Hello,

We fit out vacuum chambers for university and industrial laboratories. Most have a spare KF40 port, and we want to bring a nitrogen or argon line in through it. Please design a straight adapter with a KF40 flange at one end and a two-ferrule compression fitting for 1/2 inch tube at the other. We would take about 2,000 a year at a middle price.

The flange must suit ISO 2861: 55 mm outside, rim 3 mm thick with a 15° back, and a recess 41.2 mm across and 2.5 mm deep for the centering ring. Our clamps reach up to 15 mm behind the sealing face, and a spanner must work clear of them. Cabinets leave 55 mm from that face to the end of the adapter, before tightening.

The tube is annealed stainless to ASTM A269, 12.7 mm outside (12.83 at most), with a wall of 1.24 or 1.65 mm. The adapter must not be narrower inside than the tube. Our technicians carry spare nuts and ferrules of the usual pattern, with a 3/4-20 UNEF thread and a seat at 20° to the axis. These must fit. They tighten 1¼ turns past finger tight, often without a second spanner, and the adapter must survive that. A joint should remake five times on the same tube.

In use it sees vacuum down to 1.3e-8 mbar and, with an overpressure ring, purging at up to 5.2 bar gauge. Helium leakage must stay below 1e-9 mbar l/s, with no trapped pockets that gas off slowly. Temperatures run from -20 to 150 °C, bakeout included. We supply the clamp, the ring and the tube.

I know you are a small vacuum fittings maker, that forging or heading tools won't pay at this number, and that you can't surface-harden 316 steel.

Regards

---

**1. Tightening is the load that matters**

Gas pressure is small: 5.2 bar pushes the tube out with 0.52 × π/4 × 12.7² = 66 N. The nut does far more. I take 74.5 N·m for the 1¼ turns, an estimate to be tested. With the 1.27 mm pitch and friction on the thread and on the nut's shoulder, the thrust is 74,500 / (0.20 + 18.6µ). That gives 25 kN at µ = 0.15 and 36 kN at µ = 0.10. I size for 36 kN.

Without a second spanner, the same 74.5 N·m also passes through the neck and into the flange.

**2. A hard tube end welded to a soft flange**

The simplest layout is one piece turned from 55 mm bar. It loses twice:

- The fixed part is 38.1 mm long, so each blank weighs about 720 g. A 6.9 mm disc and a length of hexagon bar weigh about 230 g together, before sawing and facing allowances.
- The thread shears over about half a cylinder at its pitch diameter, π × 18.2 × 6.4 / 2 = 183 mm². At 36 kN that is 197 MPa. Bar this thick normally comes annealed, and annealed 316L yields in shear at about 98 MPa, so the thread would deform. Cold-drawn 316L with a tensile yield of 515 MPa allows 297.

So the flange is annealed 316L round bar and the body is cold-drawn 316L hexagon bar. The weld softens the nearby neck, but the full thread starts 23.3 mm beyond the seam's outer end.

**3. A neck to get past the clamp**

Putting the body's hexagon straight on the flange would save 11.7 mm, but it would then lie 6.9 to 14.2 mm from the sealing face, inside the clamp's 15 mm. A round neck, 19 mm across, lifts the hexagon to 18.6 mm.

The neck also carries the torque when nobody holds the hexagon. At 19 mm over a 10.4 mm passage, the shear is 74,500 × 9.5 / 11,645 = 61 MPa against 98.

**4. A weld with no trapped pocket**

A spigot 17.95 mm across and 3 mm long enters an 18 mm hole in the flange, and the neck seats on a raised lip. A weld on the outside alone would leave the gap round the spigot open to vacuum, where it would gas off slowly. A weld on the inside alone would leave a crevice outside that holds polishing acid.

I therefore weld from both sides: 2 mm deep from the vacuum side and 1.5 mm from the lip. The passes should overlap by 0.5 mm in the 3 mm seam. A 90° countersink in the recess floor opens the inner seam to the torch. The lip, 1 mm high, supplies the metal for the outer bead.

With no second spanner the weld sees 74,500 / (2π × 9² × 3) = 49 MPa.

**5. A tube end inside the given thread**

- The socket is 12.9 ±0.03 mm, so the largest tube still has 0.04 mm of play in the smallest socket.
- It is 12.7 mm deep and ends in a shoulder that stops the tube. The passage beyond is 10.4 mm, against 12.83 − 2 × 1.24 = 10.35 mm inside the largest thinner-walled tube.
- On a plain shoulder the tube's end would shut off the thin gap round it, which would then gas off slowly. A slot 6 mm wide and 1 mm deep therefore crosses the shoulder. It is 13.4 mm long, so each end reaches 0.25 mm into the socket wall. If the tube leans on one end, at least 12.87 − 12.83 = 0.04 mm stays open at the other. If it leans crosswise, at least half of that, 0.02 mm, stays open at each.
- The 20° seat opens to 15 mm, which leaves 1.15 mm of wall at its top. Beyond that the mouth flares at 30° to 16.2 mm. Even if the front ferrule took the whole pull-up undeformed, it would measure 16.1 mm at the mouth, so the rim's thin edge stays clear at the first tightening.
- Below the seat the body is 17.3 over 12.9 mm, or 104 mm². If all the thrust passed there, it would be 345 MPa in compression, against 515. That leaves out the hoop stress where the front ferrule wedges the seat open. I must still work it out, counting the nut's support, before release.

**6. Two wedges that act in turn**

The front ferrule has a 15° cone in the 20° seat, so its nose bears first and is driven inward, sealing on both seat and tube. It is cold-drawn 316 with a yield of 690 MPa.

The back ferrule has a 35° nose in a 45° cup. It closes on the tube and bites it, so its skin must be much harder than the tube. Since 316 can't be hardened here, I use 17-4PH in condition H1150, plasma nitrided 0.05 mm deep to 800 HV. It sits on the air side of the seal.

At finger tight a 1.0 mm gap separates the ferrules' rims, to keep the force on the cones. Whether it stays open through the pull-up and remakes is to be tested.

**7. A nut with travel left over**

The 1¼ turns advance the nut 1.25 × 1.27 = 1.59 mm. The gap to the body's hexagon falls from 4.85 to 3.26 mm, so the usual 3.6 mm gap gauge enters at finger tight but not after the pull-up. With a relief 1.8 mm shorter below the thread, the gap would start at 3.05 mm. The gauge would then pass a loose joint, from which the gas could throw the tube.

After the pull-up the body's thread can go 1.56 mm further before the nut's thread ends, which leaves 1.2 turns for remakes. About 4.4 turns of thread are engaged at finger tight and five when pulled up.

The nut is 7/8 inch hexagon. Across the thread it has 143 mm² of section, so 36 kN gives 252 MPa of 515. On 13/16 inch bar only 84 mm² would remain, at 429 MPa, a margin of just 1.2. The nut is 316L, silver plated inside against seizing.

**Making 2,000 a year**

Everything is turned from bar, since forging and heading tools won't pay.

- **Flange:** back, rim and hole are turned in one chucking. The sealing face keeps 0.2 mm of stock, which is skimmed off after welding to remove distortion.
- **Body:** sawn hexagon bar, turned from both ends. Thread, seat and socket share one chucking so that they are concentric. The relief gives the threading tool somewhere to stop. A small T-slot cutter, let down into the passage, mills the slot across the tube stop.
- **Ferrules:** bore and cone are cut in one chucking, then the parted nose is faced. The back ferrule isn't tumbled, which would blunt its edge.
- **Nut:** sawn hexagon bar. Thread, shoulder and tube hole are cut in one chucking.
- **Bought parts:** none.

**Assembly**

1. Clean all pieces.
2. Push the spigot into the flange until the neck seats.
3. Weld inside the recess, then round the lip.
4. Skim the sealing face, electropolish and leak test with helium.
5. Drop the front ferrule into the seat, nose first, then the back ferrule.
6. Screw the nut on finger tight, cap and bag.

**Check against the brief**

- **KF40 interface:** met: 55 mm, 3 mm rim, 15° back, recess 41.2 by 2.5 mm.
- **Clamp and spanner:** met, with 3.6 mm between clamp and hexagon.
- **Length within 55 mm:** met: 48.2 mm finger tight, 46.7 mm pulled up.
- **Gap gauge:** the usual 3.6 mm gap gauge enters at finger tight (4.85 mm) but not after the pull-up (3.26 mm).
- **Tube entry and passage:** met: 0.04 mm of play at worst, and 10.4 mm clear.
- **No second spanner:** met by calculation for the torque: 49 MPa in the weld and 61 in the neck, of 98. The wall round the seat isn't yet shown to survive the thrust (section 5). Whether the clamp keeps the flange from turning is to be tested.
- **5.2 bar gauge:** met for strength. A plain disc of the flange's thinnest web, 2.35 mm, supported at 55 mm, would see 1.24 × 0.52 × (27.5 / 2.35)² = 88 MPa of about 170 cold, or 130 at 150 °C.
- **Vacuum, leakage and temperature:** to be tested. The first weld is also sectioned to prove that the passes overlap.
- **No trapped pockets:** none is closed off. The thin gap round the tube empties through the slot in its stop, where at least 0.02 mm stays open. How much the gap still slows pumping is to be tested.
- **Spare nuts and ferrules:** thread and seat match. Whether each make swages properly here, and whether the gap gauge then tells a loose joint from a tight one, is to be tested; until then I advise our own sets.
- **Five remakes:** there is room for 0.24 turn each. Sealing is to be tested.
- **Price:** not costed, so a middle price isn't shown. Bar, turning, welding, nitriding and plating have to be priced.

Weak spots, of which I accept all but the second:

- The nut has no hard stop, so the turns must be counted.
- I estimate that the mouth stays swollen by 0.03 mm after tightening, to be tested. This one I don't accept yet: it stays open until the seat's hoop stress is known.
- A scratched seat scraps the whole weldment.
- A new tube needs new ferrules.

design.py (build123d, millimetres) builds the pieces and their assembly, and ends with product, the parts list, where each made piece names the folder of its shop programs. Its other words: bodies: what moves as one, the first standing still; joins: how the copies of a body hold; joints: a tree, each at 0 in the pose drawn; order: each copy with the way it comes from, and how far; show: about six seconds of the product at work; comes_out: pulls right out; yearly: how many are made in a year; spec: the ratings, loads, sizes and flows of such a product.

FILE: design.py
"""KF40 to 1/2 inch double-ferrule tube adapter."""
from math import radians, tan

from build123d import *


# Flange: KF40 to ISO 2861
FLANGE_D = 55
RIM_H = 3
BACK_ANGLE = 15
FLANGE_H = 5.9
RECESS_D, RECESS_DEPTH = 41.2, 2.5  # takes the centering ring
BEAD_D, BEAD_R = 21.2, 1  # turned as a lip, which the outside pass melts into the weld bead
SPIGOT_HOLE_D, SPIGOT_L = 18, 3  # the weld seam, countersunk from below so that it fuses right through
EDGE = 0.2  # broken edges

# Tube end: the usual two-ferrule end for 1/2 inch tube to ASTM A269
TUBE_BORE = 12.9  # +-0.03, clears the largest tube of 12.83
THREAD_D, PITCH = 19.05, 1.27
SEAT_D, SEAT_ANGLE = 15, 20
CHAMFER_ANGLE, CHAMFER_D = 25, 26  # ends of both hexagons, out past their corners

# Body; heights are from the sealing face
SPIGOT_D = SPIGOT_HOLE_D - 0.05
NECK_D = 19
BODY_AF = 20.64  # 13/16 inch
BODY_FACE_D = 20.2
HEX_BOTTOM, HEX_TOP = 18.6, 25.9
RELIEF_D, RELIEF_R = 17.3, 0.5
THREAD_BOTTOM, THREAD_TOP = 29.4, 37.1  # high enough for a 3.6 gap gauge to enter at finger tight, but not pulled up
LEAD_IN, RUN_OUT = 0.5, 0.8  # chamfers at the thread's top and bottom
BODY_TOP = 38.1
MOUTH_D, MOUTH_ANGLE = 16.2, 30  # flares away from the ferrule, so that its thin rim carries nothing
SOCKET_DEPTH = 12.7  # ends in the tube stop
VENT_L, VENT_W = 13.4, 6  # slot across the tube stop and into the socket wall, empties the gap round the tube
VENT_DEPTH, VENT_H = 1, 1.5  # depth below the stop, and thickness of the T-slot cutter
PASSAGE_D = 10.4

# Ferrules; cone angles are from the axis
FRONT_D, FRONT_L, FRONT_NOSE_D, FRONT_ANGLE = 16.5, 6.2, 13.8, 15
CUP_D, CUP_ANGLE = 15.6, 45  # takes the back ferrule's nose
BACK_D = 17.3  # centres the back ferrule in the nut's chamber
BACK_L, BACK_NOSE_D, BACK_NOSE_ANGLE = 3.5, 13.6, 35
BACK_WALL_D = 15.6
BACK_RIM_Z, BACK_RIM_R = 2, 0.3
FUNNEL_D, FUNNEL_DEPTH = 13.9, 1  # lead-in by which the tube lifts a sagging back ferrule
DRIVE_ANGLE = 15  # from square: the back ferrule's rear face and the nut's shoulder

# Nut
NUT_AF = 22.225  # 7/8 inch
NUT_L = 17.5
COLLAR_D, COLLAR_H, COLLAR_R = 21.8, 3, 0.5
ENTRY_CHAMFER = 0.6
NUT_BORE = 17.7  # +0.05/-0: the thread's minor diameter, and the ferrules' chamber
NUT_THREAD_L = 9.5  # leaves room for the pull-up and for remakes
SHOULDER_Z = 13.5
PULL_UP_TURNS = 1.25  # past finger tight, to swage the ferrules on the tube
OFF_TURNS = 11  # from finger tight until the nut stands clear of the ferrules


def slope(angle):
    return tan(radians(angle))


def chamfer_drop(d, face_d):
    """How far a hexagon's chamfer falls from its round face out to diameter d."""
    return (d - face_d) / 2 * slope(CHAMFER_ANGLE)


LAND_D = FLANGE_D - 2 * (FLANGE_H - RIM_H) / slope(BACK_ANGLE)
BEAD_TOP = FLANGE_H + BEAD_R
SPIGOT_END = BEAD_TOP - SPIGOT_L
WELD_PREP_D = SPIGOT_HOLE_D + 2 * (SPIGOT_END - RECESS_DEPTH)
SEAT_TOP = BODY_TOP - (MOUTH_D - SEAT_D) / 2 / slope(MOUTH_ANGLE)
SEAT_BOTTOM = SEAT_TOP - (SEAT_D - TUBE_BORE) / 2 / slope(SEAT_ANGLE)
TUBE_STOP = BODY_TOP - SOCKET_DEPTH
FRONT_CONE_L = (FRONT_D - FRONT_NOSE_D) / 2 / slope(FRONT_ANGLE)
CUP_DEPTH = (CUP_D - TUBE_BORE) / 2 / slope(CUP_ANGLE)
BACK_CONE_L = (BACK_WALL_D - BACK_NOSE_D) / 2 / slope(BACK_NOSE_ANGLE)
DRIVE_DROP = (BACK_D - FUNNEL_D) / 2 * slope(DRIVE_ANGLE)
CHAMBER_L = SHOULDER_Z - (NUT_BORE - TUBE_BORE) / 2 * slope(DRIVE_ANGLE)

# Finger tight: each nose touches the cone below it, and the nut's shoulder the drive face.
FRONT_Z = SEAT_TOP - (SEAT_D - FRONT_NOSE_D) / 2 / slope(SEAT_ANGLE)
BACK_Z = FRONT_Z + FRONT_L - (CUP_D - BACK_NOSE_D) / 2 / slope(CUP_ANGLE)
NUT_Z = BACK_Z + BACK_L + (FUNNEL_D - TUBE_BORE) / 2 * slope(DRIVE_ANGLE) - SHOULDER_Z


def hexagon(across_flats, face_d, bottom, top):
    """A length of hexagon bar, chamfered at both ends down to a round face."""
    drop = chamfer_drop(CHAMFER_D, face_d)
    with BuildPart() as bar:
        with BuildSketch(Plane.XY.offset(bottom)):
            RegularPolygon(across_flats / 2, 6, major_radius=False)
        extrude(amount=top - bottom)
        with BuildSketch(Plane.XZ):
            Polygon((0, bottom), (face_d / 2, bottom), (CHAMFER_D / 2, bottom + drop),
                    (CHAMFER_D / 2, top - drop), (face_d / 2, top), (0, top), align=None)
        revolve(axis=Axis.Z, mode=Mode.INTERSECT)
    return bar.part


def ring(part, d, z):
    """The round edge of diameter d at height z."""
    return part.edges().filter_by(GeomType.CIRCLE).filter_by(
        lambda edge: abs(2 * edge.radius - d) + abs(edge.arc_center.Z - z) < 0.01)


def make_flange():
    with BuildPart() as flange:
        with BuildSketch(Plane.XZ):
            Polygon((0, 0), (FLANGE_D / 2, 0), (FLANGE_D / 2, RIM_H),
                    (LAND_D / 2, FLANGE_H), (0, FLANGE_H), align=None)
            Rectangle(BEAD_D / 2 - BEAD_R, BEAD_TOP, align=Align.MIN)
            with Locations((BEAD_D / 2 - BEAD_R, FLANGE_H)):
                Circle(BEAD_R)
        revolve(axis=Axis.Z)
        with BuildSketch():
            Circle(RECESS_D / 2)
        extrude(amount=RECESS_DEPTH, mode=Mode.SUBTRACT)
        with Locations(-Plane.XY.offset(RECESS_DEPTH)):
            CounterSinkHole(SPIGOT_HOLE_D / 2, WELD_PREP_D / 2, counter_sink_angle=90)
        chamfer(ring(flange, FLANGE_D, 0) + ring(flange, FLANGE_D, RIM_H) + ring(flange, RECESS_D, 0)
                + ring(flange, SPIGOT_HOLE_D, BEAD_TOP), EDGE)
    return flange.part


def make_body():
    with BuildPart() as body:
        with BuildSketch(Plane.XZ):
            Polygon((0, SPIGOT_END), (SPIGOT_D / 2, SPIGOT_END), (SPIGOT_D / 2, BEAD_TOP),
                    (NECK_D / 2, BEAD_TOP), (NECK_D / 2, HEX_TOP), (RELIEF_D / 2, HEX_TOP),
                    (RELIEF_D / 2, THREAD_BOTTOM), (THREAD_D / 2, THREAD_BOTTOM + RUN_OUT),
                    (THREAD_D / 2, THREAD_TOP - LEAD_IN), (RELIEF_D / 2, THREAD_TOP),
                    (RELIEF_D / 2, BODY_TOP), (0, BODY_TOP), align=None)
        revolve(axis=Axis.Z)
        add(hexagon(BODY_AF, BODY_FACE_D, HEX_BOTTOM, HEX_TOP))
        fillet(ring(body, RELIEF_D, HEX_TOP), RELIEF_R)
        with Locations((0, 0, BODY_TOP)):
            CounterSinkHole(TUBE_BORE / 2, MOUTH_D / 2, SOCKET_DEPTH, 2 * MOUTH_ANGLE)
            Hole(PASSAGE_D / 2)
        with BuildSketch(Plane.XY.offset(TUBE_STOP - VENT_DEPTH)):
            SlotOverall(VENT_L, VENT_W)
        extrude(amount=VENT_H, mode=Mode.SUBTRACT)
        with BuildSketch(Plane.XZ):
            Polygon((0, SEAT_BOTTOM), (TUBE_BORE / 2, SEAT_BOTTOM), (SEAT_D / 2, SEAT_TOP), (0, SEAT_TOP), align=None)
        revolve(axis=Axis.Z, mode=Mode.SUBTRACT)
    return body.part


def make_front_ferrule():
    with BuildPart() as ferrule:
        with BuildSketch(Plane.XZ):
            Polygon((0, 0), (FRONT_NOSE_D / 2, 0), (FRONT_D / 2, FRONT_CONE_L),
                    (FRONT_D / 2, FRONT_L), (0, FRONT_L), align=None)
        revolve(axis=Axis.Z)
        with Locations((0, 0, FRONT_L)):
            CounterSinkHole(TUBE_BORE / 2, CUP_D / 2, counter_sink_angle=2 * CUP_ANGLE)
    return ferrule.part


def make_back_ferrule():
    with BuildPart() as ferrule:
        with BuildSketch(Plane.XZ):
            Polygon((TUBE_BORE / 2, 0), (BACK_NOSE_D / 2, 0), (BACK_WALL_D / 2, BACK_CONE_L),
                    (BACK_WALL_D / 2, BACK_RIM_Z), (BACK_D / 2, BACK_RIM_Z), (BACK_D / 2, BACK_L - DRIVE_DROP),
                    (FUNNEL_D / 2, BACK_L), (TUBE_BORE / 2, BACK_L - FUNNEL_DEPTH), align=None)
        revolve(axis=Axis.Z)
        fillet(ring(ferrule, BACK_WALL_D, BACK_RIM_Z), BACK_RIM_R)
    return ferrule.part


def make_nut():
    with BuildPart() as nut:
        add(hexagon(NUT_AF, COLLAR_D, 0, NUT_L - COLLAR_H))
        with BuildSketch(Plane.XY.offset(NUT_L)):
            Circle(COLLAR_D / 2)
        extrude(amount=-COLLAR_H)
        with BuildSketch(Plane.XZ):
            Polygon((0, 0), (THREAD_D / 2, 0), (THREAD_D / 2, NUT_THREAD_L), (NUT_BORE / 2, NUT_THREAD_L),
                    (NUT_BORE / 2, CHAMBER_L), (TUBE_BORE / 2, SHOULDER_Z), (0, SHOULDER_Z), align=None)
        revolve(axis=Axis.Z, mode=Mode.SUBTRACT)
        with Locations((0, 0, NUT_L)):
            CounterSinkHole(TUBE_BORE / 2, TUBE_BORE / 2 + ENTRY_CHAMFER, counter_sink_angle=90)
        fillet(ring(nut, COLLAR_D, NUT_L), COLLAR_R)
        chamfer(ring(nut, THREAD_D, 0), EDGE)
    return nut.part


if __name__ == "__main__":
    assembly = Compound(children=[
        Location((0, 0, 0)) * make_flange(),  # Flange-1
        Location((0, 0, 0), (0, 0, 30)) * make_body(),  # Body-1
        Location((0, 0, FRONT_Z)) * make_front_ferrule(),  # Front ferrule-1
        Location((0, 0, BACK_Z)) * make_back_ferrule(),  # Back ferrule-1
        Location((0, 0, NUT_Z)) * make_nut(),  # Nut-1
    ])

UP = [0, 0, 1]
BAR = 5.2  # 75 psig, the limit of a KF40 joint with an overpressure ring
WETTED = ["Flange-1", "Body-1", "Front ferrule-1"]
product = {
    "name": "KF40 to 1/2 inch double-ferrule adapter",
    "yearly": 2000,
    # Body and nut need cold-drawn bar with a yield of 515 MPa or more, the front ferrule 690; the flange is annealed.
    "pieces": {
        "Flange": {"folder": "flange", "material": "stainless steel 316L", "finish": "polished stainless"},
        "Body": {"folder": "body", "material": "stainless steel 316L", "finish": "polished stainless",
                 "threads": [{"male": True, "d": THREAD_D, "pitch": PITCH,
                              "from": [0, 0, THREAD_TOP - LEAD_IN], "to": [0, 0, THREAD_BOTTOM + RUN_OUT]}]},
        "Front ferrule": {"folder": "front_ferrule", "material": "stainless steel 316", "finish": "stainless"},
        "Back ferrule": {"folder": "back_ferrule", "material": "stainless steel 17-4PH", "finish": "stainless"},
        "Nut": {"folder": "nut", "material": "stainless steel 316L", "finish": "polished stainless",
                "threads": [{"male": False, "d": THREAD_D, "pitch": PITCH,
                             "from": [0, 0, 0], "to": [0, 0, NUT_THREAD_L]}]},
    },
    # The ferrules only lie in the cone: they slide with the pull-up and lift out once the nut is off
    "bodies": {"body": ["Flange-1", "Body-1", "Front ferrule-1", "Back ferrule-1"], "nut": ["Nut-1"]},
    # Full-penetration TIG: passes 2 deep on the vacuum side and 1.5 deep on the lip overlap, and leave no crevice.
    "joins": [["Body-1", "Flange-1", "weld"]],
    # 0 is finger tight, as shipped. The pull-up is counted in turns and has no hard stop; thread friction holds it.
    # The nut leaves its thread after about 5 turns, and the rest of its way is a lift by hand
    "joints": [{"name": "nut", "type": "screw", "on": "body", "moves": "nut", "at": [0, 0, THREAD_TOP], "axis": UP,
                "pitch": PITCH, "range": [-360 * PULL_UP_TURNS, 360 * OFF_TURNS], "comes_out": True}],
    "order": [{"put": ["Flange-1"]},
              {"put": ["Body-1"], "from": UP, "travel": 10},  # then welded, skimmed, electropolished and leak tested
              {"put": ["Front ferrule-1"], "from": UP, "travel": 10},
              {"put": ["Back ferrule-1"], "from": UP, "travel": 10},
              {"put": ["Nut-1"], "from": UP, "travel": 20}],  # screwed on, not pushed
    "show": [{"move": {"nut": 360 * OFF_TURNS}, "seconds": 3}, {"move": {"nut": 0}, "seconds": 3}],
    "spec": {
        "size": [FLANGE_D, FLANGE_D, round(NUT_Z + NUT_L, 1)],
        "grams": 137,
        "mates": [["Flange-1", "KF40 flange", [0, 0, 0], [0, 0, -1]],
                  ["Body-1", "double ferrule 1/2", [0, 0, BODY_TOP], UP]],
        "vacuum": WETTED, "wetted": WETTED, "meets": ["N2", "Ar"],
        "mbar": 1.3e-8, "bar": BAR, "bake_c": 150, "range_c": [-20, 150],
        "flows": [{"of": "nitrogen", "bar": BAR, "in": [0, 0, TUBE_STOP + 2], "out": [0, 0, SPIGOT_END + 1],
                   "bore": 10}],
        "loads": [{"in": "Body-1", "bar": BAR}, {"joint": "nut", "newton_metres": 74.5}],
    },
}
